Visit note: industrial equipment rental firm

They hire out small automation cells by the month and want a six-axis robot arm on its own pedestal, for loading and assembly work. Each unit goes to a new hirer several times a year, gets bumped and badly programmed, and comes back to a depot with ordinary hand tools. We would build 1,000 a year. It is a middle-priced product, and downtime hurts them more than purchase price.

What they need:
- Payload 3 kg, tooling included. The tool face must stand 90 N in hard stops. Permitted load moments: 5.4 N m about the forearm roll and wrist bend axes, 2.9 N m about the tool's own axis.
- Reach of at least 600 mm from the upright axis to the wrist. The tool, pointing straight down, must work 750 to 950 mm above the floor at 500 mm radius.
- At least 300° of turn at the waist. First three joints 150°/s or faster, last three 250°/s or faster. Repeatability ±0.05 mm.
- Tool face to ISO 9409-1-31.5-4-M5, supplied with a simple round tool holder.
- A closed box carried on the arm for the hirer's feeder gear: 2.5 litres, 0.5 kg of contents, an M32 conduit entry at each end. It must not open in motion.
- Two 4 mm air lines brought out above the waist.
- Floor space 400 x 400 mm, on concrete up to 8 mm out of level. The bare arm must weigh no more than 35 kg, so that two people can lift it off.
- It runs from their existing 200 V cabinets, through two leads with 37-way round plugs.
- No joint may drop when power is cut. Positions must survive a year unplugged.
- Running any joint past its range at full speed must not wreck the arm.
- Any motor, belt or cable set must be changeable in half a day.

Use is indoors, 0 to 40 °C, with workshop dust.

We have general machining, sheet-metal, welding, moulding, finishing and assembly in-house or close by, plus the usual foundries, forges, extruders, printing bureaus, electronics houses and drive suppliers.

## Design

**What loads the arm**

The shoulder is loaded most with the lower arm level. A moment of 5.4 N m allows 3 kg to sit 184 mm beyond the bend axis. With estimated link masses and the elbow at its upper limit of 30°, the forearm then points 60° below level and the box tips forward. The shoulder holds 18 N m of payload, 6 of wrist, 10 of forearm, 15 of elbow, 4 of lower arm and 14 of loaded box: 67 N m. The elbow then holds about 23 N m. A 90 N stop at the flange, 0.72 m out, adds 65 N m to about 74 N m of own weight, so the waist bearing sees about 140 N m of tilt.

**Where the reach comes from**

I set the shoulder 150 mm in front of the waist axis. The lower arm is 260 mm, and the elbow-to-wrist line is √(60² + 260²) = 267 mm. At the elbow's upper limit these two meet at 133° and span 483 mm, which gives 633 mm. With the shoulder on the waist axis, a 600 mm reach needs a span of 600 mm instead of 450, and the payload moment at the shoulder rises from 18.7 to 23 N m before the longer castings are counted. The price is a blind space close to the column, which the work at 500 mm does not use.

The pedestal puts the arm's foot at 545 mm and the shoulder at 835 mm. With the tool's tip 119 mm below the wrist centre, the working heights need 352 to 421 mm between shoulder and wrist, well inside the 483 mm available.

**Two sides to the lower arm**

A single-sided arm would leave the harness outside, or force it through the shoulder and elbow gears. I use two aluminium sides, 150 mm apart inside. One is screwed to the reducer outputs. The other runs on sealed 45 x 58 x 7 ball bearings round hollow journals, and the cables pass through those.

**A wrist without bevel gears**

Roll, bend and twist meet in one point. Driving twist from the forearm would need a bevel pair, with its backlash. A 33 W motor, 25 mm square, fits inside the wrist body instead, in line with the flange. It reaches 38 mm to each side of the bend axis, so its own weight hardly loads that drive.

**Six drives**

All six use strain-wave reducers with crossed-roller bearings, for low backlash in little length. Each servo motor has a brake and an absolute encoder.

| Joint | Motor, total ratio | Must hold | Rated / peak, N m | Speed |
|---|---|---|---|---|
| Waist | 400 W, 120:1 | inertia only | 63 / 137 | 210°/s |
| Shoulder | 200 W, 161:1 | 67 | 67 / 176 | 170°/s |
| Elbow | 100 W, 120:1 | 23 | 27 / 82 | 225°/s |
| Roll | 100 W, 80:1 | 6 | 9.2 / 27 | 300°/s |
| Bend | 33 W, 100:1 | 6 | 7 / 18 | 300°/s |
| Twist | 33 W, 50:1 | 2.9 | 3.7 / 11 | 420°/s |

The shoulder's motor gives 0.64 x 161 x 0.72 = 74 N m, so its reducer sets the rating. Reaching full speed in 0.25 s should take at most about 100 N m at the waist and 118 at the shoulder, still to be tested. The waist bearing is chosen for 250 N m of tilt.

Waist and roll are driven by belts, because a motor on the axis would block the hollow shaft that the cables need. The bend motor lies 114 mm back in the forearm, also on a belt. The roll motor sits on a milled aluminium plate whose foot stands round the belt on the housing wall. It carries away 22 W with an estimated 12 K drop.

**When a hirer overruns a joint**

At 171° a 42CrMo4 dog under the head meets a pin in the base, which rocks into a urethane block. A rigid stop would pass the blow straight to the castings. I estimate at most 47 J and 9 kN. Shoulder and elbow each have a steel lug that meets a urethane pad 2° past the range. Roll, bend and twist have only software limits. Twist can run on unharmed, as no wire or hose of the arm crosses it. Roll and bend each need a padded hard stop before release, for which roll must give up part of its 360°, and the blows have to be worked out.

**Castings, and what 1,000 a year allows**

The housings, arm sides and hollow covers are sand-cast A356. Die-casting tools for a dozen shapes would be hard to earn back at this volume, and weldments would not give the cored cable rooms cheaply. The castings typically carry 1 to 2° of draft, and 2.5 mm of stock on machined faces. Head walls are 7 mm, elbow walls 5 mm and wrist walls 4 mm. Both bearing or reducer seats of each arm side are bored in one set-up.

Journals, the tool flange and two of the motor adapters are turned from C45. Pulleys are 6061, to keep inertia down. Flat covers and brackets are laser-cut S235.

**A stiff stand on a poor floor**

The column is a 220 mm square tube with an 8 mm wall. Under 140 N m it tilts by ML/EI = 7 x 10⁻⁶ rad, or 0.005 mm at the tool. That is the tube alone: the floor plate, which bends between column and levelling bolts, will add more and has still to be worked out. Four M16 bolts level the floor plate on packing plates, and four M10 anchors hold it.

**The box goes on the elbow**

On the forearm, about 230 mm further out, the loaded box would raise the shoulder's 67 N m to about 72, above its rating. I put it on a cradle over the elbow housing. The box's shell and door are folded from 1.5 mm stainless sheet. A press latch and a separate quarter-turn lock hold the door, and a cord stops it at 145°. A twisted bronze strip with two free holes is bolted to the front.

The cost is elbow travel. With the shoulder leaning right back, the box clears the head only up to 64° of elbow, and a limit in the cabinet would not hold in an overrun. So the elbow's range ends at 30°. Its lug meets the pad at 32°, and even with all 31° of pad squeezed away it is stopped by the arm at 63°. If the shoulder instead sinks halfway into its own pad, 32° past its range, the box stays about 60 mm off the head. The arm can't stretch quite straight or fold over backwards, with or without the box, but the work needs neither.

**Wires that twist and coil**

Three harnesses part at latching plugs in the head and the elbow. Fine PTFE wires lie loose in the hollow shafts, inside plastic tubes that keep them off the spinning parts. They twist 170° in 345 mm at the waist and 180° in 280 mm at the roll, which is 493 and 643°/m. The data pair is chosen to bear 900. At shoulder, elbow and bend the wires coil round the axis like a clock spring. Both air hoses run up the waist to fittings on the head.

A lithium cell behind the connector plate keeps the encoder counts. Six encoders at 20 µA use 1.05 Ah a year, and an AA cell holds about 2.4 Ah. 

**Building and repairing it**

The pedestal is welded, then anchored. Head, waist reducer and base are joined and bolted down through four M10 screws. The waist motor, shoulder drive, driven side, elbow, cable side, fork and wrist follow. The wrist harness is threaded before the twist drive closes its path. Covers, tool and box go on last. Zero marks, and a 3 mm gauge pin at the waist, restore the zeros after a motor change.

**Check against the brief**

- Payload and moments: to be tested. The other drives suffice on calculation, but the shoulder's is not shown: it has nothing in hand on estimated link masses. The links must be weighed, and if they are heavier, the shoulder needs a stronger reducer or a lighter box. The wrist's bearings are not worked out.
- 90 N stops: to be tested. Peak drive torques and the waist bearing suffice on calculation; the smaller bearings are not worked out.
- Reach: met, 633 mm. Tool-down working heights: met.
- Waist turn: met, 340°. Speeds: met, the slowest being 170°/s and 300°/s in the two groups.
- Repeatability: to be tested.
- Tool face and holder, two air lines: met. Cabinets: open. The two 37-way receptacles are there, but the rental firm must tell us whether its amplifiers, encoder inputs and pin order suit these motors.
- Box: met, about 2.8 litres with both M32 entries. Door security in motion: to be tested.
- Floor space: met, 346 mm square over the packing plates. Levelling: met, 10 mm of lift.
- Bare arm: about 30 kg, to be weighed.
- Power cut: to be tested; every motor has a brake, whose holding torque must be proved. Position memory: met, about two years on a fresh cell.
- Overrun: to be tested on the first three joints; met on twist, which has no wires to tear; missed on roll and bend, which have no hard stops.
- Half-day repairs with ordinary hand tools, dust sealing and running at 0 and 40 °C: to be tested.
- Cost: not costed.

Two more weak spots remain. The harnesses are wearing parts, whose flexing life must be proved. The box can still touch the head if shoulder and elbow both overrun backwards at once, so the shoulder's backward range must be cut until the two clear. The model does not yet have the hard stops for roll and bend, and its roll still has the full 360°.

design.py (build123d, millimetres) builds the pieces and their assembly, and ends with product, the parts list, where each made piece names the folder of its shop programs. Its other words: bodies: what moves as one, the first standing still; joins: how the copies of a body hold; joints: a tree, each at 0 in the pose drawn; stops: copies that meet at the end of a range; loops: pins that close a linkage; couples: gears, screws, belts and cables; order: each copy with the way it comes from, and how far; show: about six seconds of the product at work; stands: false if it is held, hung or bolted down; mounted: what a wall, door or bench holds; slings: cloth or cord fast to two bodies; yearly: how many are made in a year; spec: the ratings, loads, sizes and flows of such a product; drives: what moves each axis; tools: tool points with their payload; harnesses: wires and cables with their ends, holds and runs, cut to length. Part 1 of 5:

FILE: design.py
import functools
import math
from typing import NamedTuple

from build123d import *


# Axes. In each link's own frame, but for the base and the flange, x points forward, y to the driven side and z up.
SHOULDER_X, SHOULDER_Z = 150, 290  # from the waist axis and the underside of the foot
LOWER_ARM, ELBOW_OFFSET, FOREARM, FLANGE_X = 260, 60, 260, 90
HOME_HEADING = -90
POSE = {"waist": 37, "shoulder": 0, "elbow": -10, "roll": 0, "bend": 37, "twist": 0}
TRAVEL = {"waist": (-170, 170), "shoulder": (-45, 150), "elbow": (-70, 30), "roll": (-180, 180), "bend": (-135, 135), "twist": (-350, 350)}
# Up to 64 degrees of elbow the feeder box clears the head at every shoulder angle; with its stop pad squeezed flat, the elbow ends at 63

# Shop practice
DRAFT, STOCK, LEAD_IN, PLAY, PRESS, SLIP = 1.5, 2.5, 0.5, 0.06, 0.03, 0.03
PITCH = {2: 0.4, 2.5: 0.45, 3: 0.5, 4: 0.7, 5: 0.8, 6: 1, 8: 1.25, 10: 1.5, 16: 2}
CLEARANCE = {2: 2.4, 2.5: 2.9, 3: 3.4, 4: 4.5, 5: 5.5, 6: 6.6, 8: 9, 10: 11}
COUNTERBORE, COUNTERSINK = {3: 6.5, 4: 8, 6: 11}, 2.24
CAP_HEAD = {2: (3.8, 1.5), 2.5: (4.5, 2), 3: (5.5, 2.5), 4: (7, 3), 5: (8.5, 4), 6: (10, 5), 8: (13, 6), 10: (16, 8)}  # ISO 4762: head, key
BUTTON_HEAD = {3: (5.7, 2), 4: (7.6, 2.5), 5: (9.5, 3)}  # ISO 7380: head, key
KEYS = {5: (2, 6), 8: (3, 8), 11: (4, 10), 14: (5, 10), 25: (3, 8), 38: (4, 10)}  # DIN 6885 A, by shaft: side, length; the motors are sold with these, and the two hollow shafts take small ones
LOCK_WASHER, LUG_T = (4.3, 8, 0.5), 0.8  # DIN 6798 A; a ring terminal
WASHER = (4.3, 9, 0.8)  # ISO 7089
CIRCLIPS = {5: (4.8, 0.7, 0.6, 1.1), 25: (23.9, 1.3, 1.2, 3), 38: (36, 1.85, 1.75, 4.2), 45: (42.5, 2, 1.75, 4.7)}  # DIN 471, by shaft: groove, its width, thickness, breadth
TICK = (1.5, 1.2, 4)  # zero marks: width, depth, length

# Pedestal
PACKING, PACKING_T = 46, 10
FLOOR_PLATE, FLOOR_T, FLOOR_R, FLOOR_Z = 344, 15, 12, 15
LEVEL_SQUARE, ANCHOR_SQUARE, ANCHOR_HOLE = 300, 240, 18
COLUMN, COLUMN_R = 220, 22
COLUMN_WALL, VENT_D = 8, 20
TOP_PLATE, TOP_T, TOP_R, TOP_EDGE = 216, 14, 20, 4
FOOT_Z = 545
COLUMN_H = FOOT_Z - TOP_T - FLOOR_Z - FLOOR_T

# Base
FOOT, FOOT_T, FOOT_SQUARE, FOOT_PAD = 194, 14, 170, 44
BASE_D, BASE_H, BASE_BLEND = 188, 119, 5
BASE_BORE, DECK_Z, DECK_T = 166, 84, 14
TRACK_D, TRACK_Z = 180, 113  # the dust seal runs here
PANEL_Y, PANEL_Z, PANEL_W, PANEL_H, PANEL_T = 128, 54, 132, 92, 3  # connector plate
PANEL_WINDOW = (110, 72)
SOCKET_SPOTS, SOCKET_D = [(-32, -15), (32, -15)], 28
AIR_SPOTS, AIR_THREAD = [(0, -25), (0, -4)], 10
BOARD, BOARD_T, BOARD_Y, BOARD_HOLES = (100, 28), 1.6, 20, (92, 20)
HOLDER_PEGS, HOLDER_PEG_D = [(-34.25, 6), (12.25, -6)], 2.64  # Keystone 2460 cell holder
DECK_FACES = (103, 98)  # machined above and below
EARTH_PAD, EARTH_Y = (14, 40), 96.5
ZERO_PIN, ZERO_PIN_R = 3, 101  # a gauge pin drops through the skirt into the base at the waist's zero
DOWEL_SPOTS, DOWEL = [(86, -66), (-86, 66)], (6, 16)

# Waist stop. At 171 degrees a dog on the head meets a flat pin, 11 deep, which rocks on its round foot into a urethane block.
# An overrun at full speed and reach brings at most 47 J; a block takes that in 13 degrees, with 9 kN on the dog
STOP_R, STOP_Z, STOP_BOSS, STOP_BOSS_Z = 69, 99, (76, 32), 44
STOP_PIN, STOP_FOOT, STOP_PIN_Z = (10, 15), 14, (52, 112)
STOP_POCKET, STOP_POCKET_Z, STOP_SLOT = (60, 21), 64, (14.8, 26)
BUFFER = (25.4, 15, 34)
DOG_R, DOG_FOOT, DOG_CORNER, DOG_TOOTH, DOG_Z, DOG_SCREWS = 70, (42, 17), 5, 9, (101, 113, 124), 26
DOG_SEAT = [side + 0.1 for side in DOG_FOOT]

# Turning head
SKIRT_D, SKIRT_Z, SKIRT_T = 212, 117, 9
SEAL_D, HEAD_Z, HEAD_FLOOR = 194, 120, 12
GAUGE_SPOTS, GAUGE_BOSS = [(-ZERO_PIN_R, 0), (ZERO_PIN_R, 0)], (8, 2)  # the front hole lies in a boss
CONE_R, CONE_SLOPE, CONE_BLEND = 98, 40, 9
HEAD_HALF, HEAD_BACK, HEAD_FRONT, HEAD_BACK_Z, HEAD_SLOPE, HEAD_EDGE = 60, -73, 82, 232, 25, 14
CHIN = ((108, 196), (172, 254))
HEAD_WALL = 7
BARREL_D, BARREL_END, SWELL_D, SWELL_Y, BARREL_FAR = 100, -66, 116, (6, 28), 60
BARREL_BORE, BARREL_SHELF = 80, {"shoulder": 30, "elbow": 37}
HATCH, HATCH_WINDOW, HATCH_AT, HATCH_T = (170, 98), (148, 80), 96, 2
OUTLET_SPOTS, OUTLET_BOSS = [(-23, 198), (-25, 170)], (21, 2)
BRACKET_SPOTS = [(22, 189), (36, 178)]  # flush screws that hold the plug bracket
PAD_D, PAD_H = 12, 3  # bosses under the motor spacers

# Lower arm: radius at the shoulder, radius at the elbow, x of the back edge, x of the front edge at the elbow
CABLE_SIDE, DRIVEN_SIDE = (42, 42, -16, 42), (58, 54, -24, 45)
ARM_IN, ARM_OUT, ARM_COVER, ARM_BEVEL = 75, 95, 13, 8
ARM_RIM, ARM_FLOOR, COVER_WALL, OUTPUT_Y = 11, 8, 3.5, 87
ARM_PANEL, ARM_STEP, ZERO_HOLE = (95, 202), 2, (8, 66)

# Shoulder and elbow stops. A lug on the end ring runs in a track of the driven side, and meets a urethane pad just past the range.
# At full speed with 3 kg, links and rotors bring 19 J into 6.5 cm3 and 8.5 J into 3.1 cm3; the drives' peak torques press with 28 and 14 MPa
LUG_ANGLE, LUG_HALF, LUG_Z, OVERRUN = {"shoulder": 135, "elbow": -45}, 7.5, 0, 2
LUG_TRACK, TRACK_W, TRACK_DEPTH, TRACK_CORNER = {"shoulder": 54, "elbow": 49.5}, 14, 2.5, 3
LUG_PADS = {"shoulder": (60, 13), "elbow": (31, 11)}  # degrees, height

# Elbow housing
ELBOW_HALF, ELBOW_BACK, ELBOW_FRONT, ELBOW_LOW, ELBOW_TOP = 59, -52, 45, 16, 108
ELBOW_EDGE, ELBOW_BROW, ELBOW_BLEND = 20, 23, 7  # radii: the shoulders, the front of the top, and into the barrel
NAPE_X, NAPE_SLOPE = -46, 25  # the top rounds down to the cover
ELBOW_WALL, ELBOW_RIM, ELBOW_WINDOW, WINDOW_R = 5, 8, (26, 98), 13
ROLL_PAD, ROLL_PAD_W = [(-30, -17.5), (-4, -27), (30, -27), (25.5, 21)], (17, 20)  # the rib that seats the roll motor's plate: its middle line, its width as cast and as milled
SHAFT_RELIEF = (20, 7)  # a slot milled from that seat, under the end of the motor's shaft: width, depth
NECK_X, NECK_D, NECK_BLEND = 50, 92, 6
ELBOW_SPOT, SPOT_D, SPOT_DEPTH = (1, 65), 7, 0.6  # a round spot in the near side; the wrist has one too
RAIL, RAIL_H, RAIL_Y, SADDLE_X, SADDLE_Z = (66, 15), 1.8, 28, -4, 110  # the saddle is one pad, milled to two rails
TAIL_X, TAIL_LOW, TAIL_TOP, TAIL_EDGE = -89, (18, 28), (105, 99), 9  # the cover over the roll motor, at its rim and at its end

# Forearm
DOME_X, THROAT_X, WEB_HALF = (112, 156), 172, 32
CHEEK_X, CHEEK_R, CHEEK_IN, CHEEK_OUT, CHEEK_COVER, CHEEK_EDGE = 92, 36, 33.5, 43, 15, 12
TIP_PAD = (1.5, 12)  # carries the zero mark, and runs on over the cover's rim: height, width
NECK_BORE, BAY_X, BAY_HALF, ACCESS_D = 82, (98, 165), 26, 44
LEDGE_Y, LEDGE_X, CHANNEL_Y, CHANNEL_R = (30, 38), (105, 170), 37.5, 27.5
CHEEK_BOSS_Y, CHEEK_BOSS_D = (31, 24.5), 62

# Wrist and tool
WRIST_BACK, WRIST_SEAM, WRIST_HALF, WRIST_TOP = -69, -52, 21, 32
RIB_R, RIB_Y, RIB_BLEND = 4, 19, 3  # a round rib along each corner takes the screws of nose and cap
CAP_BEVEL, CAP_EDGE, CAP_SCALLOP = (12, 16), 3, 12
WRIST_WALL, WRIST_CORNER, WRIST_FRONT, CAP_WALL, WRIST_STOCK = 4, 9, 28, 3.5, 1.5
WRIST_HUB_D, WRIST_HUB_Y = 47, (-30, 23.5)
NOSE_X, NOSE_D, NOSE_FLARE = (34, 38, 43), 62, (8, 51)  # the body flares to the nose: length, diameter
NOSE_SPIGOT, MOTOR_WAY = (40, 2.5), 35
WRIST_SPOT, WRIST_MOUNT = (24, 19), (-38, 14.5)
HUB_D, HUB_X = 47, 75
HUB_HOLE, HUB_HOLE_X, HUB_HOLE_ANGLE = (4, 4), 71, 210  # takes a pin spanner
FLANGE_D, FLANGE_RECESS, FLANGE_PCD, FLANGE_PIN = 40, 20, 31.5, 5  # ISO 9409-1-31.5-4-M5
TOOL_D, TOOL_X = 74, (78, 88, 108)
TOOL_SPIGOT, TOOL_WEB, TOOL_RECESS = 50, 5, FLANGE_D + 0.1
TOOL_SLOT, TOOL_PIN_X = (32, 9, 3), 7
JAW, JAW_X = (16, 8.6, 6), 3.5

# Feeder box
BOX_X, BOX_HALF, BOX_Z, BOX_KEEL, BOX_SLANT = (-188, 49), 72, (123, 222), 42, 50
BOX_T, END_T, BOX_SEAM_Y, BOX_SILL = 1.5, 2, 39, 29
BAR, HINGE_LENGTH, DOOR_SWING = 10, 198, 145
STAY_X, STAY_Y, STAY_SAG, STAY_D, STAY_EYE = -165, (-65, 30), 19, 3, (13, 8, 10)  # this cord is taut at the end of the door's swing
BAR_SPOTS = [(side * y, z) for y, z in ((35, BOX_Z[0] + BOX_T + BAR / 2), (BOX_HALF - BOX_T - BAR / 2, BOX_Z[1] - 12)) for side in (1, -1)]
CRADLE_X, CRADLE_HALF, CRADLE_T = (-72, 34), 46, 2
GLAND_Z, GLAND_THREAD, GLAND_D, GLAND_BORE = 169, 32, 42, 26
LATCH_AT, LATCH, LATCH_BEVEL, LATCH_EYE = (-63, 174), (58, 26, 17), 5, (12, 9)
LATCH_SCREWS, LATCH_RIVETS = [(-16, -9), (-16, 9)], [(25, -10.5), (25, 10.5)]
PADDLE_X, PADDLE_W, PADDLE_Z = (-10, 24), 16, (14, 16.5)
PADDLE_PIVOT, PADDLE_SWING = (-4, 12), 10  # pressing the paddle swings its hook off the keeper
HOOK, HOOK_BARB, HOOK_PLAY, LATCH_HOLE = (4, 6), (3, 6), 0.3, (14, 9)
KEEPER_X, KEEPER_W, KEEPER_T = 12, 14, 2
LOCK_AT, LOCK_D, LOCK_GRIP = (-62, 196), 12, BOX_T + BAR + 0.4
LOCK_FLATS, CLINCH = 10.6, {3: (4.2, 6.3, 1.5), 4: (5.4, 7.9, 2)}  # self-clinching nuts: hole, body, height
STRIP_Y, STRIP_Z, STRIP_W, STRIP_T, STRIP_CORNER = -73, 186, 22, 1.5, 2  # the twist begins at y
STRIP_ROOT, STRIP_TWIST, STRIP_LEG, STRIP_KNEE, STRIP_DROP = 48, 40, 54, 6, 26
STRIP_SET, STRIP_RISE = 8, 4  # the twist sets the leg forward, clear of the door, and lifts it
STRIP_HOLES, STRIP_HOLE_D = (4, 48), 5.5  # from the knee


class Gear(NamedTuple):
    """A strain-wave unit with its crossed-roller bearing; z runs from the output face to the input. Pairs are (diameter, length).
    A cup unit's output is its flexspline. A hat unit's flexspline is fast to the case by its brim, and the output is the circular spline, which is also the bearing's inner ring."""
    size: int
    ratio: int
    output: tuple
    body: tuple
    flange: tuple
    pilot: tuple
    spline: float
    flange_screws: tuple  # count, circle, thread, first angle
    output_screws: tuple
    bore: float
    shaft: tuple
    grams: int
    hat: bool = False

    @property
    def seat(self):
        return self.body[1] + self.flange[1]

    @property
    def members(self):
        """The case, then the output."""
        return ("flexspline", "circular spline") if self.hat else ("circular spline", "flexspline")


class Motor(NamedTuple):
    """An AC servo motor with brake and absolute encoder; the shaft points along z from the flange face."""
    watts: int
    side: float
    length: float
    flange: float
    pilot: tuple
    circle: float
    screw: float
    shaft: tuple
    end_screw: float
    grams: int


class Belt(NamedTuple):
    """A toothed belt stage, HTD 3M."""
    motor_teeth: int
    gear_teeth: int
    centres: float
    width: float


class Bracket(NamedTuple):
    """An angle that holds inline plugs. Its leg lies on a wall, toward x, and the plugs snap into the upright, one above the other."""
    width: float
    leg: list
    plugs: dict  # Micro-Fit: pins in each of the two rows, height over the wall
    screws: str
    mitre: float = 0  # taken off one end of the bend, where the wall curves in


# Plug brackets
BRACKETS = {
    "head": Bracket(46, [(20, -23), (59, 36), (59, 53), (40, 53), (10, 23)], {"signal": (10, 22), "power": (12, 33), "battery": (4, 44)}, "head bracket"),
    "elbow": Bracket(24, [(16, -3), (16, 36), (3, 36)], {"battery": (2, 12), "signal": (5, 23), "power": (6, 34)}, "elbow mounts", 9),
}
BRACKET_T, BRACKET_R, BRACKET_RIM = 2, 3, 7.5
PLUG_PITCH, PLUG_HOLE, LATCH_NOTCH = 3, (1.2, 7.2), (4, 1.6)  # Micro-Fit 3.0 panel cut-out: what its length adds to the pins, and its height

# Drives. Sizes are those of the usual catalogue classes, with shafts and output holes to order
GEARS = {
    "waist": Gear(25, 80, (80, 16), (100, 26), (120, 10), (67, 4.5), 62, (12, 110, 5, 15), (8, 62, 6, 22.5), 29, (38, 70), 2100),  # on an 84 roller circle, for 250 N m of tilt
    "shoulder": Gear(25, 160, (76, 14), (86, 26), (107, 10), (67, 3), 62, (8, 96, 5, 22.5), (16, 69, 4, 11.25), 62.1, (20, 45), 1100, True),  # all that turns with the arm lies outboard of the feeder box
    "elbow": Gear(20, 120, (56, 13), (72, 24), (93, 10), (56, 3), 50, (8, 82, 4, 22.5), (8, 32, 6, 0), 14, (14, 42.5), 980),
    "roll": Gear(17, 50, (50, 12), (63, 29), (79, 8), (48, 3), 43, (6, 71, 4, 0), (6, 34, 4, 0), 19, (25, 65), 800),
    "bend": Gear(14, 100, (36, 7), (42, 9), (55, 8), (38, 4.5), 34, (6, 49, 3, 0), (6, 24, 3, 0), 10, (5, 31), 270),  # a flat special; its input bearings lie in the output hub and the cover
    "twist": Gear(14, 50, (36, 7), (42, 9), (55, 8), (38, 2), 34, (6, 49, 3, 0), (4, 12, 4, 0), 5, (9, 23.5), 230),
}
MOTOR_400 = Motor(400, 60, 110, 6, (50, 3), 70, 4, (14, 24), 5, 1800)
MOTOR_200 = Motor(200, 60, 92, 6, (50, 3), 70, 4, (11, 24), 4, 1400)
MOTOR_100 = Motor(100, 40, 96, 6, (30, 2.5), 46, 4, (8, 24), 3, 700)
MOTOR_33 = Motor(33, 25, 76, 5, (20, 2), 28, 2.5, (5, 11), 2, 260)
MOTORS = {"waist": MOTOR_400, "shoulder": MOTOR_200, "elbow": MOTOR_100, "roll": MOTOR_100, "bend": MOTOR_33, "twist": MOTOR_33}
BELTS = {"waist": Belt(36, 54, 48.7, 9), "roll": Belt(25, 40, 33, 6), "bend": Belt(24, 24, 114, 6)}
BELT_PITCH, BELT_CORD, BELT_T, BELT_FLOAT = 3, 0.38, 1.3, 1.5
GROOVE_R, GROOVE_DEPTH, TOOTH_R, PULLEY_RIM, RIM_FLARE = 1, 1.2, 0.3, 1.5, 0.4
PULLEY_Z = {"waist": 53, "roll": 53, "bend": 22}  # the shoulder of the reducer's shaft
BELT_Z = {axis: z + PULLEY_RIM * (axis != "bend") for axis, z in PULLEY_Z.items()}  # where the teeth begin
PULLEY_CLIP_Z = {axis: BELT_Z[axis] + belt.width + BELT_FLOAT for axis, belt in BELTS.items()}  # a circlip keeps the reducer's pulley on its shoulder
END_WASHERS, END_GAP = {"waist": (5.3, 20, 1.5), "roll": (3.2, 12, 1), "bend": (2.2, 7, 0.8)}, 0.5  # an end screw clamps the motor's pulley, which stands this far beyond the shaft
MOTOR_Z = {"waist": 80, "shoulder": 49, "elbow": 46, "roll": 73, "bend": 16, "twist": 26}  # the motor's face, along its gear's axis
ADAPTERS = {"shoulder": (5, 84), "elbow": (5, 70), "twist": (4, 36)}  # rim thickness, spigot
END_RINGS = {"shoulder": (SWELL_D, 13, 26.8, 5), "elbow": (BARREL_D, 13, 26.8, 3), "twist": (NOSE_D, 6, 20.8, 3)}  # diameter, from, to, lip
PLATE_T = {"waist": 4, "roll": 6, "bend": 3}
PLATE_RISE = {"waist": 25, "roll": 16}  # over the housing: on brass spacers, and on the plate's own foot
ROLL_PLATE = [(-7, -36), (51, -33), (51, 8), (34, 8), (34, 29), (21, 29), (10, 3), (10, -14), (-24, -14), (-32, -7), (-43, -19)]
BELT_ROOM, FOOT_SLOT, FOOT_CORNER = (24, 16), 5, 5.5  # in its foot: radii round the two pulleys, width of the slots, radius of the corners
FOOT_END = 38  # beyond this the plate overhangs its foot, under the housing's shoulder
ROLL_X, ROLL_MOTOR_ANGLE, BEND_Y, TWIST_X = 87, -23, 22, 64
SHAFT_STEP, REGISTER, SPACER, POST, TAKE_UP = 2, 1.5, 18, 25, 2
SPACER_FLATS = {"steel": 7, "brass": 8}
RING_SEAMS, SEAM = {"shoulder": 19.5, "twist": 13.5}, 0.5
INPUT_BEARING, INPUT_BEARING_Z = (7, 13, 4), (3, 17.5)  # MR137
GREASE_WAYS, GREASE_WAY_D = {"shoulder": (27.5, 202.5), "elbow": (22, 202.5), "twist": (7.8, 45)}, 3  # into the reducer from its output side: radius, angle
GREASE_X, GREASE_HOLE = 69, 8  # the fork's neck turns this hole over either plug of the roll reducer
SEALS = {"shoulder": (20, 30, 5), "elbow": (14, 22, 4), "twist": (9, 16, 3)}
ARM_BEARING, WRIST_BEARING = (45, 58, 7), (25, 37, 7)  # 6809 and 6805
ARM_LIP, PIVOT_FLOAT = 2, 0.3  # the lip behind the arm bearings; the end play that keeps the wrist bearing off its shoulder
CLIP = CIRCLIPS[ARM_BEARING[0]]
JOURNAL_BORE, PIVOT_BORE, PIVOT_SEAT, PIVOT_D = 39, 20, 38, 54
LINER_BORE, LINER_LENGTH, LINER_FLANGE = 35, 21, (42, 2)  # a plastic bush in each journal; circlip and bearing pass over its flange
SLEEVE, SLEEVE_FLANGE, SLEEVE_BELL, WRIST_WAY = (17, 19, 19.5), (35, 1), 3, 32  # the wrist's cable sleeve: bore, outside, length; and the hole behind it
TUBES = {"waist": (34, 14, 27, 23, 74), "roll": (23, 11, 18, 15, 67)}  # collar, length in the wall, outside, bore, free length
COLLAR_T = 3
HAT_BRIM, HAT_CAM = 3, (3, 13)  # a hat unit: thickness of the brim, and where the cam lies
DOWEL_FLOAT = {"waist": 0.6}  # this case takes its dowel in a radial slot, so that the pilot alone centres it


def facing(origin, z_dir, x_dir=(1, 0, 0)):
    return Location(Plane(origin, x_dir, z_dir))


def polar(radius, angle):
    return radius * math.cos(math.radians(angle)), radius * math.sin(math.radians(angle))


def slope(angle):
    return math.tan(math.radians(angle))


def ring(count, circle, first=0):
    return [polar(circle / 2, first + 360 * k / count) for k in range(count)]


def corners(width, height, at=(0, 0)):
    return [(at[0] + i * width / 2, at[1] + j * height / 2) for j in (-1, 1) for i in (-1, 1)]


UP, DOWN, FORE, AFT, FAR, NEAR = (0, 0, 1), (0, 0, -1), (1, 0, 0), (-1, 0, 0), (0, 1, 0), (0, -1, 0)
FLIP = Rot(180, 0, 0)

# Where the links stand
BASE = Pos(0, 0, FOOT_Z)
HEAD = BASE * Rot(0, 0, HOME_HEADING + POSE["waist"])
ARM = HEAD * Pos(SHOULDER_X, 0, SHOULDER_Z) * Rot(0, POSE["shoulder"], 0)
ELBOW = ARM * Pos(0, 0, LOWER_ARM) * Rot(0, -POSE["elbow"], 0)
FORK = ELBOW * Pos(0, 0, ELBOW_OFFSET) * Rot(POSE["roll"], 0, 0)
WRIST = FORK * Pos(FOREARM, 0, 0) * Rot(0, POSE["bend"], 0)
HAND = WRIST * Rot(POSE["twist"], 0, 0) * facing((0, 0, 0), FORE, FAR)
LINKS = {"base": BASE, "head": HEAD, "lower arm": ARM, "cable side": ARM, "elbow housing": ELBOW, "box door": ELBOW, "box lock": ELBOW, "forearm": FORK, "wrist": WRIST, "flange": HAND}

# Places on the links
CARRIER = {"waist": "head", "shoulder": "head", "elbow": "elbow housing", "roll": "elbow housing", "bend": "forearm", "twist": "wrist"}
GEAR_AT = {
    "waist": Pos(0, 0, DECK_Z),
    "shoulder": facing((SHOULDER_X, OUTPUT_Y, SHOULDER_Z), NEAR) * Rot(0, 0, 180),
    "elbow": facing((0, OUTPUT_Y, 0), NEAR, UP) * Rot(0, 0, 45),
    "roll": facing((ROLL_X, 0, ELBOW_OFFSET), AFT, FAR),
    "bend": facing((FOREARM, BEND_Y, 0), FAR, AFT),
    "twist": facing((TWIST_X, 0, 0), AFT, FAR),
}
BELT_AT = {axis: GEAR_AT[axis] * Rot(0, 0, ROLL_MOTOR_ANGLE if axis == "roll" else 0) for axis in BELTS}
MOTOR_AT = {axis: GEAR_AT[axis] * Pos(0, 0, MOTOR_Z[axis]) * FLIP for axis in ADAPTERS} | {
    "waist": BELT_AT["waist"] * Pos(BELTS["waist"].centres, 0, MOTOR_Z["waist"]) * Rot(0, 0, 180) * FLIP,
    "roll": BELT_AT["roll"] * Pos(BELTS["roll"].centres, 0, MOTOR_Z["roll"]) * Rot(0, 0, 90 - ROLL_MOTOR_ANGLE) * FLIP,
    "bend": BELT_AT["bend"] * Pos(BELTS["bend"].centres, 0, MOTOR_Z["bend"]) * Rot(0, 0, 90),
}
PLATE_AT = {axis: GEAR_AT[axis] * Pos(0, 0, MOTOR_Z[axis] - (0 if axis == "bend" else PLATE_T[axis])) for axis in BELTS}
PLATE_SPOTS = {
    "waist": corners(58, 69),
    "roll": [(0, -30), *(polar(GEARS["roll"].flange_screws[1] / 2, angle) for angle in (40, -150))],
    "bend": corners(24, 43, (BELTS["bend"].centres, 0)),
}
ROLL_SEAT, ROLL_MOTOR_SPOT = PLATE_AT["roll"] * Pos(0, 0, -PLATE_RISE["roll"]), polar(BELTS["roll"].centres, ROLL_MOTOR_ANGLE)
SHOULDER_AXIS = facing((SHOULDER_X, 0, SHOULDER_Z), FAR)
CROSS_AXIS = facing((0, 0, 0), FAR)
LONG_AXIS = facing((0, 0, 0), FORE, FAR)
ROLL_AXIS = Pos(0, 0, ELBOW_OFFSET) * LONG_AXIS
BEND_AXIS = Pos(FOREARM, 0, 0) * CROSS_AXIS
JOURNAL_AT = {"head": facing((SHOULDER_X, BARREL_END, SHOULDER_Z), NEAR), "elbow housing": facing((0, BARREL_END, 0), NEAR)}
PIVOT_AT = facing((FOREARM, -CHANNEL_Y, 0), NEAR)
PANEL_AT = facing((0, PANEL_Y, PANEL_Z), FAR, AFT)
BOARD_AT = PANEL_AT * Pos(0, BOARD_Y, PANEL_T - 8) * Rot(0, 180, 0)
EARTH_AT = facing((30, EARTH_Y, 63), FAR, AFT)
ZERO_PIN_AT = Pos(0, ZERO_PIN_R, PANEL_Z + PANEL_H / 2 + 2)
STOP_AT, POCKET_AT = Pos(0, -STOP_R), Pos(0, 1 - STOP_R)
DOG_AT = Pos(-DOG_R, 0) * Rot(0, 0, 90)
HEAD_SIDE, ELBOW_SIDE = facing((0, -HEAD_HALF, 0), NEAR), facing((0, -ELBOW_HALF, 0), NEAR)
BRACKET_AT = {"head": facing((-14, HEAD_WALL - HEAD_HALF, 222), FAR), "elbow": facing((-44, ELBOW_WALL - ELBOW_HALF, 84.5), FAR)}
SLEEVE_AT = facing((0, WRIST_HUB_Y[0] + WRIST_BEARING[2] + REGISTER, 0), NEAR)
HUB_HOLE_AT = Rot(0, 0, HUB_HOLE_ANGLE) * facing((HUB_D / 2, 0, HUB_HOLE_X), FORE, UP)
HUB_AT = {axis: facing((0, OUTPUT_Y - REGISTER, z), NEAR, UP) for axis, z in (("shoulder", 0), ("elbow", LOWER_ARM))}
LUG_AT = {axis: GEAR_AT[axis].inverse() * facing(GEAR_AT[axis].position, NEAR, UP) * Rot(0, 0, angle) for axis, angle in LUG_ANGLE.items()}
DAM_AT = {axis: HUB_AT[axis] * Rot(0, 0, angle + sum(TRAVEL[axis]) / 2 + 180) for axis, angle in LUG_ANGLE.items()}  # what stands between the ends of a lug's track
DAM_HALF = {axis: 180 - (TRAVEL[axis][1] - TRAVEL[axis][0]) / 2 - OVERRUN - LUG_HALF - LUG_PADS[axis][0] for axis in LUG_ANGLE}
HATCH_PLANE = Pos(HEAD_BACK, 0, HEAD_BACK_Z) * Rot(0, -HEAD_SLOPE, 0) * Pos(HATCH_AT, 0, 1)
TAIL_AT = facing((ELBOW_BACK, 0, 0), AFT, NEAR)
CHEEK_AT = [turn * facing((0, -CHEEK_OUT, 0), NEAR) for turn in (Location(), FLIP)]
CAP_AT = facing((WRIST_SEAM, 0, 0), AFT, NEAR)
END_AT = [facing((BOX_X[1], 0, 0), FORE, FAR), facing((BOX_X[0], 0, 0), AFT, NEAR)]
WING_AT = [Pos(sum(CRADLE_X) / 2, 0, BOX_Z[0]) * Rot(0, 0, turn) * Pos(0, BOX_KEEL, 0) * Rot(BOX_SLANT, 0, 0) * Pos(0, 16.5, BOX_T) * FLIP for turn in (0, 180)]
ROOT_AT = Rot(45, 0, 0)  # the strip lies along x, and is level half way through its twist
TWIST_AT = [ROOT_AT * Pos(STRIP_TWIST * turn / 90, STRIP_RISE - polar(STRIP_RISE, turn)[0], -polar(STRIP_SET, turn)[1]) * Rot(-turn, 0, 0) for turn in range(0, 91, 10)]
KNEE_AT = TWIST_AT[-1] * Pos(0, 0, -STRIP_KNEE)
LEG_AT = KNEE_AT * Rot(0, STRIP_DROP, 0) * Pos(0, 0, STRIP_KNEE)
STRIP_AT = facing((BOX_X[1] + END_T + STRIP_T / 2, STRIP_Y, STRIP_Z), AFT, NEAR) * ROOT_AT.inverse()
DOOR_AT = facing((0, -BOX_HALF, 0), NEAR)
PADDLE_AXIS, KEEPER_Z = facing((PADDLE_PIVOT[0], 0, PADDLE_PIVOT[1]), FAR), -BOX_T - BAR - KEEPER_T
HINGE_AT = Pos(sum(BOX_X) / 2, -BOX_KEEL, BOX_Z[0]) * Rot(0, 0, 180) * Rot(BOX_SLANT, 0, 0) * Pos(0, BOX_SILL + 2.5) * LONG_AXIS
STAY_ENDS = list(zip(STAY_Y, (BAR_SPOTS[-1][1] - BAR / 2 - STAY_EYE[2], BOX_Z[1] - BOX_T - STAY_EYE[2])))  # under the near top bar and the door's top

# Zero marks, in pairs that line up when a joint is at 0: each lies on a rim
TICKS = {
    "driven side": [facing((-DRIVEN_SIDE[0], ARM_IN, 0), NEAR, AFT), facing((-DRIVEN_SIDE[1], ARM_IN + ARM_STEP, LOWER_ARM), NEAR, AFT)],
    "housing neck": [facing((NECK_X, -NECK_D / 2 - 0.5, ELBOW_OFFSET), FORE, NEAR)],
    "fork neck": [facing((NECK_X + 1, -NECK_D / 2, 0), AFT, NEAR)],
    "cheek": [facing((FOREARM + CHEEK_R + TIP_PAD[0], -CHEEK_OUT, 0), NEAR)],
    "nose": [facing((-NOSE_D / 2, 0, NOSE_X[2]), UP, AFT)],
    "tool flange": [facing((HUB_D / 2, 0, TWIST_X - REGISTER), DOWN)],
    **{f"{axis} ring": [Rot(0, 0, 45 * (axis == "elbow")) * facing((d / 2, 0, z), DOWN)] for axis, (d, z, *_) in END_RINGS.items()},
}


class Screws(NamedTuple):
    """A set of screws, plugs or dowels on a link. at lies on the tapped or reamed face, z toward the heads, which bear at grip; through is the wall, where the hole goes right through."""
    link: str
    at: Location
    spots: list
    d: float
    length: float
    grip: float
    through: float = 0
    kind: str = "ISO4762"

    @property
    def size(self):
        return f"{self.kind} {'M' * (self.kind != 'ISO2338')}{self.d:g}x{self.length:g}"


def flange_screws(axis, length, through=0):
    gear, rim = GEARS[axis], ADAPTERS[axis][0] if axis in ADAPTERS else 0
    count, circle, d, first = gear.flange_screws
    grip = rim + gear.flange[1] + (END_RINGS[axis][3] if rim else 0)
    return Screws(CARRIER[axis], GEAR_AT[axis] * Pos(0, 0, gear.seat + rim) * FLIP, ring(count, circle, first), d, length, grip, through)


def output_screws(axis, link, at, length, grip):
    count, circle, d, first = GEARS[axis].output_screws
    return Screws(link, at, ring(count, circle, first), d, length, grip)


def motor_screws(axis, length, through=0):
    motor = MOTORS[axis]
    return Screws(CARRIER[axis], MOTOR_AT[axis] * FLIP, ring(4, motor.circle, 45), motor.screw, length, motor.flange, through)


def end_screw(axis, length, kind="ISO4762"):
    """Clamps a wave generator or a pulley against the shoulder of the motor's shaft."""
    motor, grip = MOTORS[axis], END_GAP + END_WASHERS[axis][2] if axis in BELTS else 2
    return Screws(CARRIER[axis], MOTOR_AT[axis] * Pos(0, 0, motor.shaft[1]), [(0, 0)], motor.end_screw, length, grip, kind=kind)


def grease_plugs(link, at, spots, through):
    return Screws(link, at, spots, 4, 4, 0, through, "ISO4026")


def output_plugs(screws, vent):
    return grease_plugs(screws.link, screws.at * Pos(0, 0, screws.grip), [(0, 0), vent], screws.grip)


def output_dowels(axis, d, length, radius, angles, through=0):
    """Pressed into the link, and a close fit in the reducer's output ring."""
    screws = SCREWS[f"{axis} output"]
    return Screws(screws.link, screws.at * FLIP, [polar(radius, angle) for angle in angles], d, length, length / 2, through, "ISO2338")


def case_dowel(axis, d, length, angle):
    """Pressed into the housing, and a close fit in the reducer's flange."""
    screws, rim = SCREWS[f"{axis} flange"], ADAPTERS[axis][0] if axis in ADAPTERS else 0
    return Screws(screws.link, screws.at, [polar(GEARS[axis].flange_screws[1] / 2, angle)], d, length, (length + rim) / 2, 0, "ISO2338")


def arm_cover_spots(low_r, top_r, back, front):
    edge = ARM_RIM / 2
    top = [(x, LOWER_ARM + z) for x, z in (polar(top_r - edge, angle) for angle in (35, 145))]
    return [polar(low_r - edge, -35), polar(low_r - edge, -145), ((low_r + front) / 2 - edge, LOWER_ARM / 2), (back + edge, LOWER_ARM / 2), *top]


CHEEK_SPOTS = [*corners(94, 62, (148, 0)), (FOREARM + 32, 0)]
CONTACTS = [(0, 0), *ring(6, 7.4), *ring(12, 14.8), *ring(18, 22.2)]
RIB_SPOTS, SCALLOP_SPOTS = (corners(2 * (RIB_Y + out), 2 * (WRIST_TOP - RIB_R + out)) for out in (0, 2))
SCREWS = {
    "foot": Screws("base", Location(), corners(FOOT_SQUARE, FOOT_SQUARE), 10, 30, FOOT_T + 2, TOP_T),
    "earth": Screws("base", EARTH_AT, [(0, 13)], 4, 8, LOCK_WASHER[2] + LUG_T),
    "panel": Screws("base", PANEL_AT, corners(PANEL_W - 12, PANEL_H - 12), 4, 10, PANEL_T + LOCK_WASHER[2]),
    "sockets": Screws("base", PANEL_AT * Pos(0, 0, PANEL_T), [spot for at in SOCKET_SPOTS for spot in corners(31, 31, at)], 3, 6, 3, PANEL_T),
    "board": Screws("base", BOARD_AT, corners(*BOARD_HOLES), 3, 6, BOARD_T),
    "waist output": output_screws("waist", "base", GEAR_AT["waist"] * FLIP, 25, DECK_T),
    "waist flange": flange_screws("waist", 20, HEAD_FLOOR),
    "waist motor": motor_screws("waist", 10, PLATE_T["waist"]),
    "waist shaft": end_screw("waist", 12, "ISO7380"),
    "waist plate": Screws("head", PLATE_AT["waist"], PLATE_SPOTS["waist"], 4, 10, PLATE_T["waist"]),
    "waist dog": Screws("head", DOG_AT * Pos(0, 0, DOG_Z[2]) * FLIP, ring(2, DOG_SCREWS), 6, 12, 4.5, HEAD_Z + HEAD_FLOOR - DOG_Z[2]),
    "skirt": Screws("head", Pos(0, 0, SKIRT_Z) * FLIP, ring(12, SKIRT_D - 9, 15), 3, 10, 2, SKIRT_T + 1, "ISO7380"),
    "hatch": Screws("head", HATCH_PLANE, corners(HATCH[0] - 11, 60), 4, 8, HATCH_T, kind="ISO7380"),
    "head mount": Screws("head", facing((0, HEAD_WALL - HEAD_HALF, 0), NEAR), [(72, 262)], 4, 12, HEAD_WALL, kind="ISO7380"),
    "waist post": Screws("head", facing((-14, HEAD_HALF - HEAD_WALL, 208), FAR, UP), [(0, 0)], 4, 12, HEAD_WALL, kind="ISO7380"),
    "head bracket": Screws("head", HEAD_SIDE * Pos(0, 0, -HEAD_WALL), BRACKET_SPOTS, 4, 12, HEAD_WALL, kind="ISO10642"),
    "shoulder flange": flange_screws("shoulder", 30),
    "shoulder motor": motor_screws("shoulder", 12),
    "shoulder shaft": end_screw("shoulder", 10),
    "shoulder journal": Screws("head", JOURNAL_AT["head"], ring(4, 90, 30), 4, 10, 3.5),
    "shoulder output": output_screws("shoulder", "lower arm", facing((0, OUTPUT_Y, 0), FAR), 16, ARM_OUT - OUTPUT_Y),
    "elbow output": output_screws("elbow", "lower arm", facing((0, OUTPUT_Y, LOWER_ARM), FAR), 16, ARM_OUT - OUTPUT_Y),
    "driven cover": Screws("lower arm", facing((0, ARM_OUT, 0), FAR), [(x, -z) for x, z in arm_cover_spots(*DRIVEN_SIDE)], 4, 10, 3.5),
    "cable cover": Screws("cable side", facing((0, -ARM_OUT, 0), NEAR), arm_cover_spots(*CABLE_SIDE), 4, 10, 3.5),
    "arm earth": Screws("cable side", facing((0, -ARM_IN - ARM_FLOOR - 2, 0), NEAR), [(22, LOWER_ARM / 2 + 22)], 4, 6, LOCK_WASHER[2] + LUG_T),
    "elbow flange": flange_screws("elbow", 25),
    "elbow motor": motor_screws("elbow", 10),
    "elbow shaft": end_screw("elbow", 8),
    "elbow journal": Screws("elbow housing", JOURNAL_AT["elbow housing"], ring(4, 90, 30), 4, 10, 3.5),
    "elbow mounts": Screws("elbow housing", ELBOW_SIDE * Pos(0, 0, -ELBOW_WALL - BRACKET_T), [(-36, 55), (-36, 67)], 4, 12, ELBOW_WALL + BRACKET_T, kind="ISO7380"),
    "roll flange": flange_screws("roll", 16, 14),
    "roll motor": motor_screws("roll", 12, PLATE_T["roll"]),
    "roll shaft": end_screw("roll", 8, "ISO7380"),
    "roll plate": Screws("elbow housing", ROLL_SEAT, PLATE_SPOTS["roll"], 4, 30, PLATE_RISE["roll"] + PLATE_T["roll"] + WASHER[2], 14),
    "tail": Screws("elbow housing", TAIL_AT, corners(68, 78, (0, 62)), 3, 10, 5.5),
    "cradle": Screws("elbow housing", Pos(SADDLE_X, 0, SADDLE_Z), corners(48, 2 * RAIL_Y), 5, 10, CRADLE_T, 8),
    "far wing": Screws("elbow housing", WING_AT[0], [(-34, 0), (34, 0)], 4, 8, BOX_T + CRADLE_T),
    "near wing": Screws("elbow housing", WING_AT[1], [(-34, 0), (34, 0)], 4, 8, BOX_T + CRADLE_T),
    "front end": Screws("elbow housing", END_AT[0], BAR_SPOTS, 4, 8, END_T, kind="ISO7380"),
    "rear end": Screws("elbow housing", END_AT[1], BAR_SPOTS, 4, 8, END_T, kind="ISO7380"),
    "strip": Screws("elbow housing", END_AT[0], [(-58, STRIP_Z), (-33, STRIP_Z)], 4, 8, END_T + STRIP_T),
    "latch": Screws("box door", DOOR_AT * Pos(*LATCH_AT, -BOX_T), LATCH_SCREWS, 3, 16, 14),
    "lock": Screws("box lock", DOOR_AT * Pos(*LOCK_AT, -LOCK_GRIP) * FLIP, [(0, 0)], 3, 8, 2, kind="ISO7380"),
    "roll output": output_screws("roll", "forearm", Pos(ROLL_X, 0, 0) * LONG_AXIS, 20, BAY_X[0] - ROLL_X),
    "bend flange": flange_screws("bend", 14, 6.5)._replace(at=GEAR_AT["bend"] * Pos(0, 0, GEARS["bend"].body[1])),
    "bend motor": motor_screws("bend", 8, PLATE_T["bend"]),
    "bend shaft": end_screw("bend", 5),
    "bend plate": Screws("forearm", PLATE_AT["bend"], PLATE_SPOTS["bend"], 3, 10, PLATE_T["bend"], 8),
    "pivot": Screws("forearm", PIVOT_AT, ring(4, 45, 45), 3, 8, 3, CHANNEL_Y - CHEEK_BOSS_Y[0], "ISO10642"),
    "near cheek": Screws("forearm", CHEEK_AT[0], CHEEK_SPOTS, 3, 12, 7),
    "far cheek": Screws("forearm", CHEEK_AT[1], CHEEK_SPOTS, 3, 12, 7),
    "bend output": output_screws("bend", "wrist", facing((0, BEND_Y, 0), NEAR), 8, 3.5),
    "twist flange": flange_screws("twist", 20, 9),
    "twist motor": motor_screws("twist", 8),
    "twist shaft": end_screw("twist", 6),
    "wrist mount": Screws("wrist", facing((0, WRIST_WALL - WRIST_HALF, 0), NEAR), [WRIST_MOUNT], 4, 10, WRIST_WALL, kind="ISO10642"),
    "wrist cap": Screws("wrist", CAP_AT, RIB_SPOTS, 3, 8, 3),
    "wrist nose": Screws("wrist", LONG_AXIS * Pos(0, 0, NOSE_X[0]), RIB_SPOTS, 3, 10, NOSE_X[1] - NOSE_X[0]),
    "twist output": output_screws("twist", "flange", Pos(0, 0, TWIST_X), 10, 5),
    "tool": Screws("flange", Pos(0, 0, FLANGE_X), ring(4, FLANGE_PCD, 45), 5, 12, TOOL_WEB),
    "tool cap": Screws("flange", Pos(0, 0, TOOL_X[1]), ring(2, 62, 30), 4, 20, 14, TOOL_X[1] - TOOL_X[0]),
    "jaw": Screws("flange", Pos(0, 0, TOOL_X[2] - TOOL_SLOT[2]), [(0, 0)], 3, 10, JAW[2], 7 - TOOL_SLOT[2]),
}

# Dowels clock each reducer on both sides, and each has a grease inlet and a vent
SCREWS |= {
    "waist dowel": output_dowels("waist", 6, 12, 31, [0]),
    "shoulder dowel": output_dowels("shoulder", 4, 8, GEARS["shoulder"].output_screws[1] / 2, [0]),
    "elbow dowel": output_dowels("elbow", 5, 12, 23, [22.5], ARM_OUT - OUTPUT_Y),
    "roll dowel": output_dowels("roll", 4, 8, 19, [30]),
    "bend dowel": output_dowels("bend", 3, 6, 12, [30, 150], SCREWS["bend output"].grip),
    "twist dowel": output_dowels("twist", 4, 8, 14, [180]),
    "waist case dowel": case_dowel("waist", 5, 12, 0),
    "shoulder case dowel": case_dowel("shoulder", 5, 16, 0),
    "elbow case dowel": case_dowel("elbow", 5, 16, 0),
    "roll case dowel": case_dowel("roll", 4, 8, -90),
    "bend case dowel": case_dowel("bend", 3, 6, 30),
    "twist case dowel": case_dowel("twist", 3, 10, 90),
    **{f"{axis} grease": output_plugs(SCREWS[f"{axis} output"], polar(*vent)) for axis, vent in GREASE_WAYS.items()},
    **{f"{axis} grease": grease_plugs(CARRIER[axis], GEAR_AT[axis] * Pos(0, 0, GEARS[axis].seat + GEARS[axis].pilot[1]), [polar(r, angle), polar(r, -angle)], 4)
       for axis, r, angle in (("waist", 30, 140), ("bend", 15.5, 120))},
    **{name: grease_plugs("elbow housing", facing((GREASE_X, 0, ELBOW_OFFSET), side) * Pos(0, 0, GEARS["roll"].body[0] / 2 - 0.5), [(0, 0)], 6.5)
       for name, side in (("roll grease", FAR), ("roll vent", NEAR))},
}
CASE_PORTS = {"waist": ["waist grease"], "roll": ["roll grease", "roll vent"], "bend": ["bend grease"]}

# Tapped holes for spacers, tie posts and air fittings
STUDS = {
    "waist spacers": Screws("head", PLATE_AT["waist"] * Pos(0, 0, -PLATE_RISE["waist"]), PLATE_SPOTS["waist"], 4, 6, 0, HEAD_FLOOR + PAD_H),
    "arm mounts": Screws("cable side", facing((0, -ARM_IN - ARM_FLOOR, 0), NEAR, UP), [(95, -13), (LOWER_ARM - 95, -13)], 4, 4, 0),
    "cheek mount": Screws("forearm", PIVOT_AT, [(-76, -14)], 4, 4, 0, CHANNEL_Y - CHEEK_IN),
    "base post": Screws("base", facing((0, 43, DECK_Z - DECK_T), DOWN, FAR), [(0, 0)], 4, 6, 0, DECK_T + REGISTER),
    "bay post": Screws("forearm", facing((0, LEDGE_Y[0], 0), NEAR), [(111, 0)], 4, 6, 0, 8),
    "air inlets": Screws("base", PANEL_AT * Pos(0, 0, PANEL_T), AIR_SPOTS, AIR_THREAD, 7, 0, PANEL_T),
    "air outlets": Screws("head", HEAD_SIDE * Pos(0, 0, OUTLET_BOSS[1]), OUTLET_SPOTS, AIR_THREAD, 7, 0, HEAD_WALL + OUTLET_BOSS[1]),
}


# Features. Each works on the part that is being built.

CUT = Mode.SUBTRACT


def broken(outline, size=LEAD_IN):
    """An anticlockwise (r, z) outline with a lead-in chamfer on each square outside corner; a third number is that corner's own chamfer."""
    out = []
    for k, point in enumerate(outline):
        here = Vector(point[:2])
        back, on = ((Vector(other[:2]) - here).normalized() for other in (outline[k - 1], outline[(k + 1) % len(outline)]))
        leg = point[2] if len(point) > 2 else size
        sharp = here.X > 0 and leg and on.cross(back).Z > 0.99
        out += [(v.X, v.Y) for v in ((here + back * leg, here + on * leg) if sharp else (here,))]
    return out


def turned(outline, at=Location(), mode=Mode.ADD):
    """Revolves an (r, z) outline about the z axis of at."""
    with BuildSketch(Plane(at * Plane.XZ.location)) as section:
        Polygon(*outline, align=None)
    revolve(section.sketch, Axis(at), mode=mode)


def rod(d, z0, z1, at=Location(), mode=Mode.ADD, spots=((0, 0),)):
    with Locations(*(at * Pos(x, y, (z0 + z1) / 2) for x, y in spots)):
        Cylinder(d / 2, abs(z1 - z0), mode=mode)


def seat(d, depth, at):
    """A bored seat with its lead-in, sunk from the origin of at against its z."""
    turned([(0, -depth), (d / 2, -depth), (d / 2, -LEAD_IN), (d / 2 + LEAD_IN, 0), (0, 0)], at, CUT)


def tube_seat(axis, at):
    collar, wall, outside, *_ = TUBES[axis]
    rod(collar, -COLLAR_T, 0, at, CUT)
    seat(outside, wall + 1 - COLLAR_T, at * Pos(0, 0, -COLLAR_T))


def slab(size, z0, z1, at=Location(), radius=0, taper=0, mode=Mode.ADD):
    """A rectangle with rounded corners, drawn from z0 to z1."""
    with BuildSketch(Plane(at * Pos(0, 0, z0) * (FLIP if z1 < z0 else Location()))) as plan:
        RectangleRounded(*size, radius) if radius else Rectangle(*size)
    extrude(plan.sketch, abs(z1 - z0), taper=taper, mode=mode)


def hexagon(flats, z0, z1, mode=Mode.ADD):
    with BuildSketch(Plane.XY.offset(z0)) as plan:
        RegularPolygon(flats / 2, 6, major_radius=False)
    extrude(plan.sketch, z1 - z0, mode=mode)

def tap_depths(screws):
    """How deep the thread and its drilled hole go."""
    thread = round(screws.through + 2.5 * PITCH[screws.d] if screws.through else screws.length - screws.grip + 1.7 * PITCH[screws.d], 1)
    return thread, round(thread + 1.7 * PITCH[screws.d], 1)


def tap_drill(d):
    return {2.5: 2.05, 8: 6.8}.get(d, round(d - PITCH[d], 1))


def tapped(*sets, frame=Location()):
    """Tapped holes; frame is where the piece lies on its link."""
    for screws in sets:
        at = frame.inverse() * screws.at
        (thread, hole), r, core = tap_depths(screws), screws.d / 2, tap_drill(screws.d) / 2
        for spot in screws.spots:
            turned([(0, -hole - 0.6 * core), (core, -hole), (core, -thread), (r, -thread), (r, 0), (0, 0)], at * Pos(*spot), CUT)


def cleared(screws, sink=0, frame=Location()):
    """Clearance holes, counterbored from sink above the heads' seats."""
    at = frame.inverse() * screws.at
    rod(CLEARANCE[screws.d], 0, screws.grip, at, CUT, screws.spots)
    if sink:
        rod(COUNTERBORE[screws.d], screws.grip, screws.grip + sink, at, CUT, screws.spots)


def countersunk(screws, frame=Location()):
    sink = COUNTERSINK * screws.d / 2
    for spot in screws.spots:
        turned([(0, -sink), (sink, 0), (0, 0)], frame.inverse() * screws.at * Pos(*spot, screws.grip), CUT)


def pin_depth(dowels):
    return dowels.through or dowels.length - dowels.grip + 0.5


def reamed(*sets, frame=Location()):
    """Holes that dowels are pressed into."""
    for dowels in sets:
        rod(dowels.d - PRESS, -pin_depth(dowels), 0, frame.inverse() * dowels.at, CUT, dowels.spots)


def ticked(*names):
    width, depth, length = TICK
    for at in (at for name in names for at in TICKS[name]):
        with BuildSketch(Plane(at * Pos(2 - depth, 0))) as mark:
            SlotOverall(4, width)
        extrude(mark.sketch, -length, mode=CUT)


def wedge(start, end):
    """What lies between two angles."""
    with BuildSketch() as fan:
        Polygon((0, 0), *(polar(100, angle) for angle in (start, (start + end) / 2, end)), align=None)
    return fan.sketch


def track(r, half, z0, z1, at, width=0):
    """A round pocket, or a groove of this width, that leaves a wedge standing, half its angle to each side of x."""
    standing = wedge(-half, half)
    with BuildSketch(Plane(at * Pos(0, 0, z0))) as plan:
        Circle(r)
        if width:
            Circle(r - width, mode=CUT)
        add(standing, mode=CUT)
        fillet(plan.vertices().filter_by(lambda v: math.hypot(v.X, v.Y) > 1), TRACK_CORNER)
    extrude(plan.sketch, z1 - z0, mode=CUT)


def clip_groove(shaft, z):
    root, width, *_ = CIRCLIPS[shaft]
    turned([(root / 2, z), (shaft / 2 + 1, z), (shaft / 2 + 1, z + width), (root / 2, z + width)], mode=CUT)


def key_floor(shaft, shoulder):
    """The middle of a keyseat's floor, on the x side of a shaft."""
    side, length = KEYS[shaft]
    return facing((shaft / 2 - 0.6 * side, 0, shoulder + 0.5 + length / 2), FORE, UP)


def keyseat(shaft, shoulder):
    side, length = KEYS[shaft]
    with BuildSketch(Plane(key_floor(shaft, shoulder))) as plan:
        SlotOverall(length, side)
    extrude(plan.sketch, side, mode=CUT)


def keyway_top(shaft):
    return shaft / 2 + 0.4 * KEYS[shaft][0] + 0.2


def keyway(shaft, z0, z1):
    slab((keyway_top(shaft), KEYS[shaft][0]), z0, z1, Pos(keyway_top(shaft) / 2, 0), mode=CUT)


def folded(line, thickness, x0, x1):
    """Sheet bent along x, from the corners (y, z) of its middle line; the inside radius is one thickness."""
    with BuildSketch(Plane.YZ.offset(x0)) as section:
        with BuildLine():
            FilletPolyline(*line, radius=1.5 * thickness)
        trace(line_width=thickness)
    extrude(section.sketch, x1 - x0, dir=FORE)


# Pedestal

def make_packing_plate():
    with BuildPart() as plate:
        slab((PACKING, PACKING), 0, PACKING_T, radius=2)
    return plate.part


def make_floor_plate():
    with BuildPart() as plate:
        slab((FLOOR_PLATE, FLOOR_PLATE), 0, FLOOR_T, radius=FLOOR_R)
        rod(16, 0, FLOOR_T, mode=CUT, spots=corners(LEVEL_SQUARE, LEVEL_SQUARE))
        rod(ANCHOR_HOLE, 0, FLOOR_T, mode=CUT, spots=corners(ANCHOR_SQUARE, ANCHOR_SQUARE))
        rod(VENT_D, 0, FLOOR_T, mode=CUT)
    return plate.part


def make_column():
    with BuildPart() as column:
        with BuildSketch():
            RectangleRounded(COLUMN, COLUMN, COLUMN_R)
            offset(amount=-COLUMN_WALL, mode=CUT)
        extrude(amount=COLUMN_H)
    return column.part


def make_top_plate():
    with BuildPart() as plate:
        slab((TOP_PLATE, TOP_PLATE), -TOP_T, 0, radius=TOP_R)
        fillet(plate.faces().sort_by(Axis.Z)[-1].edges(), TOP_EDGE)
        tapped(SCREWS["foot"])
        rod(DOWEL[0] - PRESS, -TOP_T, 0, mode=CUT, spots=DOWEL_SPOTS)
    return plate.part


# Base. A casting's skin and room are its outside and its core, with the machining stock on.

def stop_boss(z0, z1):
    with BuildPart() as boss:
        slab((STOP_BOSS[0], 2 * STOP_BOSS[1]), z0, z1, Pos(0, -BASE_BORE / 2 - 1), 6, DRAFT)
        rod(BASE_BORE + 6, z0, z1, mode=Mode.INTERSECT)
    return boss.part


@functools.cache
def base_skin():
    top, deck = BASE_H + STOCK, DECK_Z + REGISTER
    with BuildPart() as skin:
        with BuildSketch(Plane.XZ) as section:
            Polygon((0, -STOCK), (FOOT, -STOCK), (FOOT, FOOT_T - 2), *((BASE_D / 2 - z * slope(1.1), z) for z in (FOOT_T - 2, top)), (0, top), align=None)
            fillet(section.vertices().filter_by(lambda v: 1 < v.X < BASE_D and v.Y < FOOT_T), BASE_BLEND)
        revolve(axis=Axis.Z)
        slab((FOOT, FOOT), -STOCK, top, radius=6, taper=DRAFT, mode=Mode.INTERSECT)
        slab((FOOT_PAD, FOOT + 4), -STOCK, FOOT_T - 3, radius=2, taper=DRAFT)
        for spot in SCREWS["foot"].spots:
            turned([(0, 2), (11.4, 2), (10.6, FOOT_T + STOCK), (0, FOOT_T + STOCK)], Pos(*spot))
        slab((PANEL_W + 6, 100), -STOCK, PANEL_Z + PANEL_H / 2 + 2, Pos(0, PANEL_Y + 4.5 - 50), 5, 1.1)
        turned([(0, deck + STOCK), (48, deck + STOCK), (50, deck), (BASE_BORE / 2 - 4, deck), (BASE_BORE / 2, deck + 4), (BASE_BORE / 2 + 1, top), (0, top)], mode=CUT)
        add(stop_boss(deck - 1, STOP_Z))
    return skin.part


@functools.cache
def base_room():
    roof, r = DECK_Z - DECK_T, BASE_BORE / 2
    with BuildPart() as room:
        turned([(0, -20), (r, -20), (r + 1, -STOCK), (r - 1, roof - 4), (r - 5, roof), (48, roof), (46, roof - STOCK), (0, roof - STOCK)])
        slab(PANEL_WINDOW, -30, 25, PANEL_AT, 8)
        slab((PANEL_WINDOW[0] + 4, 54), -80, -9, PANEL_AT * Pos(0, -19), 8)
        add(stop_boss(roof + 1, STOP_BOSS_Z), mode=CUT)
    return room.part


def make_base():
    with BuildPart() as base:
        add(base_skin())
        add(base_room(), mode=CUT)
        slab((400, 400), -10, 0, mode=CUT)
        slab((200, 200), 0, 10, PANEL_AT, mode=CUT)
        turned([(0, BASE_H), (TRACK_D / 2 - 1, BASE_H), (TRACK_D / 2, BASE_H - 1), (TRACK_D / 2, TRACK_Z), (100, TRACK_Z), (100, BASE_H + 10), (0, BASE_H + 10)], mode=CUT)
        rod(24, FOOT_T, FOOT_T + 5, mode=CUT, spots=SCREWS["foot"].spots)
        rod(DECK_FACES[0], DECK_Z + REGISTER, DECK_Z + 10, mode=CUT)
        rod(DECK_FACES[1], DECK_Z - DECK_T - 5, DECK_Z - DECK_T, mode=CUT)
        seat(GEARS["waist"].output[0], REGISTER, Pos(0, 0, DECK_Z + REGISTER))
        tube_seat("waist", Pos(0, 0, DECK_Z))
        slab(STOP_POCKET, STOP_POCKET_Z, STOP_Z, POCKET_AT, STOP_FOOT / 2, mode=CUT)
        slab(STOP_SLOT, STOP_PIN_Z[0], STOP_Z, STOP_AT, STOP_FOOT / 2, mode=CUT)
        slab(EARTH_PAD, 0, 3, EARTH_AT, 5, mode=CUT)
        rod(ZERO_PIN, -8, 0, ZERO_PIN_AT, CUT)
        rod(DOWEL[0] + 0.03, 0, FOOT_T, mode=CUT, spots=DOWEL_SPOTS)
        cleared(SCREWS["foot"])
        cleared(SCREWS["waist output"])
        tapped(SCREWS["panel"], SCREWS["earth"], STUDS["base post"])
        reamed(SCREWS["waist dowel"])
    return base.part


def make_stop_pin():
    with BuildPart() as pin:
        with BuildSketch() as side:
            Circle(STOP_FOOT / 2)
            Rectangle(STOP_PIN[0], STOP_PIN_Z[1] - STOP_PIN_Z[0] - STOP_FOOT / 2, align=(Align.CENTER, Align.MIN))
            fillet(side.vertices().filter_by(lambda v: v.Y > 1), 1)
        extrude(amount=STOP_PIN[1])
    return pin.part


def make_stop_buffer():
    with BuildPart() as block:
        slab(BUFFER[:2], 0, BUFFER[2], radius=4)
    return block.part


def make_stop_dog():
    tip, shoulder, top = DOG_Z
    with BuildPart() as dog:
        slab(DOG_FOOT, shoulder, top, radius=DOG_CORNER)
        slab((DOG_TOOTH, DOG_FOOT[1]), tip, shoulder)
        cleared(SCREWS["waist dog"], 7, DOG_AT)
    return dog.part
